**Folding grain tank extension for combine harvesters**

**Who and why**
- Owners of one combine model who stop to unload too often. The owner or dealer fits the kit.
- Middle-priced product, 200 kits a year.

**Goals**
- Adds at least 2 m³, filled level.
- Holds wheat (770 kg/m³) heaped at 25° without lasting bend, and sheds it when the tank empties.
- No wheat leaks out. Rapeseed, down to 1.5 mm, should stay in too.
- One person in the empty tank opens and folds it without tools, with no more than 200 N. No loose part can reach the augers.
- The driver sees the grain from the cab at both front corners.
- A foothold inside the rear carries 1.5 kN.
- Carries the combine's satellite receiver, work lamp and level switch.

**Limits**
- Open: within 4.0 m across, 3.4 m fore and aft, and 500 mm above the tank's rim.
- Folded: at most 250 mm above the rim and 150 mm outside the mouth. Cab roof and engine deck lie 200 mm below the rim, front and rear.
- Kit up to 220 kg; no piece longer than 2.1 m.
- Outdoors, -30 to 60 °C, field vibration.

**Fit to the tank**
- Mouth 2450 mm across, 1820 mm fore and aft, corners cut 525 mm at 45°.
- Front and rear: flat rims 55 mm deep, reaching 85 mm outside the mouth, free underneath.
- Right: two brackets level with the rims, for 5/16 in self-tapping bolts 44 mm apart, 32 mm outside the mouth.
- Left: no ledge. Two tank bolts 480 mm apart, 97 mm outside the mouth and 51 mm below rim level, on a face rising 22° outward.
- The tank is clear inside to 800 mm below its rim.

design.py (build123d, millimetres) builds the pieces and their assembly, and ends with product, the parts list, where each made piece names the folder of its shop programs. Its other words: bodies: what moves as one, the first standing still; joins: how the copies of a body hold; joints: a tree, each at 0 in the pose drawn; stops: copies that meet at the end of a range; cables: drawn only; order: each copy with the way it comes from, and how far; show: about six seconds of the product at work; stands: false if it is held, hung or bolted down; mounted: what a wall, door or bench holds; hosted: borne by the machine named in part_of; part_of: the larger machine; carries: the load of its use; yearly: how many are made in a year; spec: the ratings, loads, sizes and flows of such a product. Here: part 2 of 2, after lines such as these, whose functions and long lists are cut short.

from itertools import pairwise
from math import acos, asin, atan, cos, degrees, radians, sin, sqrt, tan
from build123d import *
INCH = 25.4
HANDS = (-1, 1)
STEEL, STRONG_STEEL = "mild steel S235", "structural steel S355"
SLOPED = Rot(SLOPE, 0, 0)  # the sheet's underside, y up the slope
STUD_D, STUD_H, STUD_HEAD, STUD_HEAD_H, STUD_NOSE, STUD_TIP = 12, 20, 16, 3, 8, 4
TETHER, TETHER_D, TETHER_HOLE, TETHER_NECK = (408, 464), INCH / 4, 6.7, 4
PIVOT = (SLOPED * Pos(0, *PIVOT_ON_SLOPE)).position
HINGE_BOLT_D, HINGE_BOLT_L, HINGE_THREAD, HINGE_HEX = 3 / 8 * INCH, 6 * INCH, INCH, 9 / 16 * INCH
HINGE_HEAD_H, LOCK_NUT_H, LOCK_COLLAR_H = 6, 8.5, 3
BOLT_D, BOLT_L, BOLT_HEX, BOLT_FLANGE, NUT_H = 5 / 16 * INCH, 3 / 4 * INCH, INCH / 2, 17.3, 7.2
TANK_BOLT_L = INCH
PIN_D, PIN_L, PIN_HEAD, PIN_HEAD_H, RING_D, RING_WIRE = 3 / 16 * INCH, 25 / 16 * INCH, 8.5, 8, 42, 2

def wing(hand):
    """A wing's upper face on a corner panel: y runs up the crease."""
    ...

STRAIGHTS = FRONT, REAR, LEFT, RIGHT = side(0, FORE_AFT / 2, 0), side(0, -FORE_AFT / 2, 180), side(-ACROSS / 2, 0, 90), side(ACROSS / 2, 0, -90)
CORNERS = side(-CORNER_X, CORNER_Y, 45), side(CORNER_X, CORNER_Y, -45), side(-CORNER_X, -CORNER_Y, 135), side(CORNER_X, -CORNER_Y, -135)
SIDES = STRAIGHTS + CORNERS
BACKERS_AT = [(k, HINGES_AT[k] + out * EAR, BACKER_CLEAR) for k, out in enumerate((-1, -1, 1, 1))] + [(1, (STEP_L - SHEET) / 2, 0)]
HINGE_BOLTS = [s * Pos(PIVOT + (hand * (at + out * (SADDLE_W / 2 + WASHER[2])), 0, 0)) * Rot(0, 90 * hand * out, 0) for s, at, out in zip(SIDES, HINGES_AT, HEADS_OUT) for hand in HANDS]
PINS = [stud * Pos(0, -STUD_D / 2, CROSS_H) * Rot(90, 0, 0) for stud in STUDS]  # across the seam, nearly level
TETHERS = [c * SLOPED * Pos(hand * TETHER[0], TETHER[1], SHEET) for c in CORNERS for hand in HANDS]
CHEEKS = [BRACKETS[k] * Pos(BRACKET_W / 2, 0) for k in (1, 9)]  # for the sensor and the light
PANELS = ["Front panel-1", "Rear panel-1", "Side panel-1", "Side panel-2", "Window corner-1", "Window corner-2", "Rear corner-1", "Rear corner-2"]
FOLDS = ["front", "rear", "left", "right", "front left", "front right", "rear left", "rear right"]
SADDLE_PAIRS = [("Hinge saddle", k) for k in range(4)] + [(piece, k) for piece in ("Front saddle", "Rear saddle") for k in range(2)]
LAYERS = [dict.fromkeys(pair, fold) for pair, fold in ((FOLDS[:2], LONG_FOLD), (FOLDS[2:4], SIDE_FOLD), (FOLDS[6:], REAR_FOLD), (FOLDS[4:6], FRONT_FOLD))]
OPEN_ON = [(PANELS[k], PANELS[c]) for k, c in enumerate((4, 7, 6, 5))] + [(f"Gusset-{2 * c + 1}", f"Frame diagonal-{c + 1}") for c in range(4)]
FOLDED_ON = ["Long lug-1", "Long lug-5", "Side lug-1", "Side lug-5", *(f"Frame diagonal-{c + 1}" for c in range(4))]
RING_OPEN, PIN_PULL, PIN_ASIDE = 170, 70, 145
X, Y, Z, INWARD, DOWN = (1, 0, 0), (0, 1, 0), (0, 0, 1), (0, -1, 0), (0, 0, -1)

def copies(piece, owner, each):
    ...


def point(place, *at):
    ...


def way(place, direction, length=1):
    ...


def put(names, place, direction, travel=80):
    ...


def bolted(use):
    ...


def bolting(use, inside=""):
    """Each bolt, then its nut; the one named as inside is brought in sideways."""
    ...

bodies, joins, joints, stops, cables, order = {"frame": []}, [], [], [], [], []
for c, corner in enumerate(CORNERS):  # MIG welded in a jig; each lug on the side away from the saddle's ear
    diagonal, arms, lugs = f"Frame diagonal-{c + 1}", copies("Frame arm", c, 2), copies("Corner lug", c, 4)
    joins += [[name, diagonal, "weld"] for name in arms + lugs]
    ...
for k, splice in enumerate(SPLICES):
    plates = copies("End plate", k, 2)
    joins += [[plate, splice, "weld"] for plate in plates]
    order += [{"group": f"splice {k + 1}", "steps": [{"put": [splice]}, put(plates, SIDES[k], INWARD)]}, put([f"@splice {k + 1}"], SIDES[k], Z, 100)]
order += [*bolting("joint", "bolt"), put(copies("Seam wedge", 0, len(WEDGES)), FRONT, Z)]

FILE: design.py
for k in (4, 5, 6, 7, 0, 1, 2, 3):  # the corners go on first
    place, sheet, fold, c = SIDES[k], PANELS[k], FOLDS[k], k - 4
    saddles, brackets = copies(*SADDLE_PAIRS[k], 2), copies("Rim bracket", k, 2)
    ribs = copies("Gusset", c, 2) if c >= 0 else [name for n, at in enumerate(BACKERS_AT) if at[0] == k for name in copies("Backing rib", n, 2)]
    hinge = {"at": point(place, PIVOT), "axis": way(place, X)}
    joins += [[sheet, name, "weld"] for name in saddles + brackets + ribs]  # MIG, gussets in short stitches; ribs by spots, with a bead behind the saddle
    steps = [{"put": [sheet]}, put(saddles + brackets, place, INWARD), put(ribs, place * SLOPED, DOWN)]
    if c >= 0:
        studs = copies("Seam stud", c, 4)
        joins += [[stud, sheet, "weld"] for stud in studs] + [[name, sheet, "snap"] for name in copies("Push rivet", c, 2)]  # a pin spreads its tail
        steps += [put(studs[:2], place * wing(-1), DOWN, 30), put(studs[2:], place * wing(1), DOWN, 30)]
        steps += [put(copies(piece, c, each), place * SLOPED, Z, 30) for piece, each in (("Stiffener", 2), ("Rivet", 10), ("Push rivet", 2))]
    if 0 <= c < 2:
        steps += [put(copies(piece, c, 1), place * SLOPED, Z, 30) for piece in ("Window seal", "Window pane")]
    bodies[fold] = [name for step in steps for name in step["put"]] + copies("Hinge bolt", k, 2) + copies("Hinge washer", k, 4) + copies("Lock nut", k, 2)
    order += [{"group": fold, "steps": steps}, put([f"@{fold}"], place, Z, 400) | ({} if c >= 0 else {"turn": hinge | {"angle": 30}})]
    for n in (2 * k, 2 * k + 1):
        seat, (first_washer, second_washer) = HINGE_BOLTS[n], copies("Hinge washer", n, 2)
        order += [put([first_washer], seat, Z, 20), {"put": [f"Hinge bolt-{n + 1}"], "path": [way(seat, Z, HINGE_BOLT_L + 3), way(place, INWARD, 200)]},
                  put([second_washer], seat, DOWN, 20), put([f"Lock nut-{n + 1}"], seat, DOWN, 20)]  # run up until it just seats, so that the bolt turns with the saddle
    layer = next(n for n, pair in enumerate(LAYERS) if fold in pair)
    first = {name: angle for pair in LAYERS[:layer] for name, angle in pair.items()}
    for n, pin in enumerate(PINS, 1):  # a straight panel is freed by the four pins that lie on it
        if c < 0 and abs(((place * SLOPED).inverse() * pin).position.Z) < STUD_H:
            first |= {f"ring {n}": RING_OPEN, f"pin {n}.slide": PIN_PULL, f"pin {n}.turn": PIN_ASIDE}
    joints.append({"name": fold, "type": "hinge", "on": "frame", "moves": fold, **hinge, "range": [0, LAYERS[layer][fold]], "after": first})
    stops += [{"joint": fold, "at": 0, "between": list(OPEN_ON[k])}, {"joint": fold, "at": LAYERS[layer][fold], "between": [saddles[0], FOLDED_ON[k]]}]

ends = ["Step end left-1", "Step end right-1"]
joins += [[end, "Tread-1", "weld"] for end in ends]
order += [{"group": "step", "steps": [{"put": ["Tread-1"]}, *(put([end], REAR, (hand, 0, 0)) for end, hand in zip(ends, HANDS))]}, put(["@step"], REAR * SLOPED, Z)]
order += [*bolting("step", "nut"), put(["GPS bracket-1"], FRONT, Y), *bolting("gps")]
for k, use in enumerate(("sensor", "light")):
    order += [put([name], CHEEKS[k], INWARD, 200) for name in (f"{use.title()} bracket-1", f"Large washer-{k + 1}")] + [*bolting(use, "bolt")]
bodies["rear"] += ["Tread-1", *ends, *bolted("step")]
bodies["front"] += ["GPS bracket-1", "Sensor bracket-1", "Large washer-1", *bolted("gps"), *bolted("sensor")]
bodies["front left"] += ["Light bracket-1", "Large washer-2", *bolted("light")]

for n, place in enumerate(PINS):
    pin, ring, corner, hand, upper = f"pin {n + 1}", f"ring {n + 1}", FOLDS[4 + n // 4], HANDS[n // 2 % 2], n % 2
    slope, tether, toward = CORNERS[n // 4] * SLOPED, TETHERS[n // 2], -hand if upper else hand
    hinge = {"at": point(place, 0, 0, PIN_HEAD_H / 2), "axis": way(place, X)}
    bodies |= {pin: [f"Lynch pin-{n + 1}"], ring: [f"Lynch pin ring-{n + 1}"]}
    order += [put(bodies[pin], place, Z, PIN_PULL), put(bodies[ring], place, Y, 30) | {"turn": hinge | {"angle": 90}}]
    joints += [{"name": pin, "type": "turn-slide", "on": corner, "moves": pin, "at": point(place, 0, 0, -STUD_D / 2 - PIN_PULL), "axis": way(place, Z), "about": way(place, X, -1),
                "range": {"slide": [0, PIN_PULL], "turn": [0, PIN_ASIDE]}, "comes_out": True, "after": {ring: RING_OPEN, f"{pin}.slide": PIN_PULL}},
               {"name": ring, "type": "hinge", "on": pin, "moves": ring, **hinge, "range": [0, RING_OPEN], "holds_by": bodies[ring] + bodies[pin]}]  # it snaps over centre
    leave, arrive = ((hand, 0.15, 0), (hand, 0.8, 0)) if upper else ((0.1 * hand, -1, 0), (0.7 * hand, -1, 0))
    cables.append({"d": 2.5, "finish": "black plastic", "through": [  # 12 in nylon lanyard, long enough to draw the pin; its slack and loops are left out
        [corner, point(tether, 0, 0, TETHER_NECK / 2), way(slope, leave)], [ring, point(place, toward * (RING_D - RING_WIRE) / 2, RING_WIRE, -RING_D / 3), way(slope, arrive)]]})

order += [put(["Support angle-1"], LEFT, DOWN), *bolting("support", "bolt"), put(copies("Support bracket", 0, 2), LEFT, Y), *bolting("hanger")]
order += [{"put": copies("Tank bolt", 0, 2), "path": [way(RIGHT, Z, TANK_BOLT_L + 1), way(RIGHT, INWARD, 200)]}]
order += [put(copies("Hold-down", k, 2), SIDES[k], Y) for k in (0, 1)] + [*bolting("clip")]
unpinning = [("ring {}", RING_OPEN, 0.3), ("pin {}.slide", PIN_PULL, 0.2), ("pin {}.turn", PIN_ASIDE, 0.2)]
folding = [({name.format(n + 1): to for n in range(len(PINS))}, seconds) for name, to, seconds in unpinning] + [(pair, 0.6) for pair in LAYERS]


def made(name, material, finish="light grey paint"):  # the paint is a powder coat, put on after welding and before riveting
    return {"folder": name.lower().replace(" ", "_").replace("-", "_"), "material": material, "finish": finish}


def plated(name, grams, *thread):
    threads = {"threads": [dict(zip(("male", "d", "pitch", "from", "to"), thread))]} if thread else {}
    return {"bought": name, "material": "steel", "finish": "zinc steel", "grams": grams, **threads}


STRONG = ["Front panel", "Rear panel", "Side panel", "Window corner", "Rear corner", "Hinge saddle", "Front saddle", "Rear saddle", "Gusset", "Backing rib", "Stiffener",
          "Step end left", "Step end right", "Sensor bracket", "Light bracket", "Hold-down", "Support bracket"]
MILD = ["Frame diagonal", "Frame arm", "Corner lug", "Long lug", "Side lug", "Long splice", "Short splice", "End plate", "Rim bracket", "Seam stud", "GPS bracket", "Support angle"]
GRAIN = [2300] * 2 + [1400] * 6  # newtons of wheat on each panel, heaped at 25 degrees
LYNCH = "lynch pin 3/16 x 1-9/16 in with snap ring"

product = {
    "name": "Combine grain tank extension",
    "yearly": 200,
    "part_of": "combine harvester",
    "stands": False,
    # The long runs, arms included, must lie on the tank's front and rear rim; the right side is bolted down on its brackets
    "mounted": ["Long splice-1", "Long splice-2", "Short splice-2", "Support bracket-1", "Support bracket-2"],
    "pieces": {
        **{name: made(name, STRONG_STEEL) for name in STRONG},
        **{name: made(name, STEEL) for name in MILD},
        "Window pane": made("Window pane", "PC", "clear"),  # UV-stabilised sheet
        "Window seal": {"bought": "EPDM window strip, H section, for 2 mm sheet and 4 mm pane", "material": "rubber EPDM", "finish": "black rubber", "grams": 200},
        "Tread": {"bought": "diamond safety grating plank, serrated, 2 diamonds, 4-3/4 x 1-1/2 in, 14 gauge, cut to length", "material": STEEL, "finish": "light grey paint", "grams": 1100},
        "Seam wedge": {"bought": "self-adhesive EPDM sponge wedge strip, closed cell, 48 x 32 mm, cut to length", "material": "foam", "finish": "black rubber", "grams": 12},
        "Rivet": {"bought": "RIVET 5x4"},
        "Push rivet": {"bought": "nylon push rivet 1/4 in", "material": "PA6", "finish": "black plastic", "grams": 1},
        "Hinge bolt": plated("hex bolt 3/8-16 UNC x 6 in, grade 5", 92, True, HINGE_BOLT_D, INCH / 16, [0, 0, HINGE_THREAD - HINGE_BOLT_L], [0, 0, -HINGE_BOLT_L]),
        "Hinge washer": plated("flat washer 3/8 in SAE", 3),
        "Lock nut": plated("nylon-insert lock nut 3/8-16 UNC", 8, False, HINGE_BOLT_D, INCH / 16, [0, 0, 0], [0, 0, LOCK_NUT_H]),
        "Flange bolt": plated("serrated flange bolt 5/16-18 UNC x 3/4 in, grade 5", 15, True, BOLT_D, INCH / 18, [0, 0, 0], [0, 0, -BOLT_L]),
        "Flange nut": plated("serrated flange nut 5/16-18 UNC", 6, False, BOLT_D, INCH / 18, [0, 0, 0], [0, 0, NUT_H]),
        "Tank bolt": plated("self-tapping flange bolt 5/16-18 x 1 in", 17, True, BOLT_D, -INCH / 18, [0, 0, 0], [0, 0, -TANK_BOLT_L]) | {"hosted": True},
        "Large washer": plated("large washer 5/16 x 1-1/4 x 0.120 in", 17),
        "Lynch pin": plated(LYNCH, 9),
        "Lynch pin ring": plated(LYNCH, 3) | {"material": "spring steel"},
    },
    "bodies": bodies, "joins": joins, "joints": joints, "stops": stops, "cables": cables, "order": order,
    "show": [{"move": move, "seconds": t} for move, t in folding] + [{"move": dict.fromkeys(move, 0), "seconds": t} for move, t in folding[::-1]],
    "carries": [{"on": ["Tread-1"], "newtons": 1500}],
    "spec": {"size": [3640, None, None], "grams": 195000, "use": "vehicle, outdoor", "celsius": [-30, 60],
             "loads": [{"on": sheet, "newtons": newtons, "way": way(place * SLOPED, DOWN)} for sheet, place, newtons in zip(PANELS, SIDES, GRAIN)]},
}
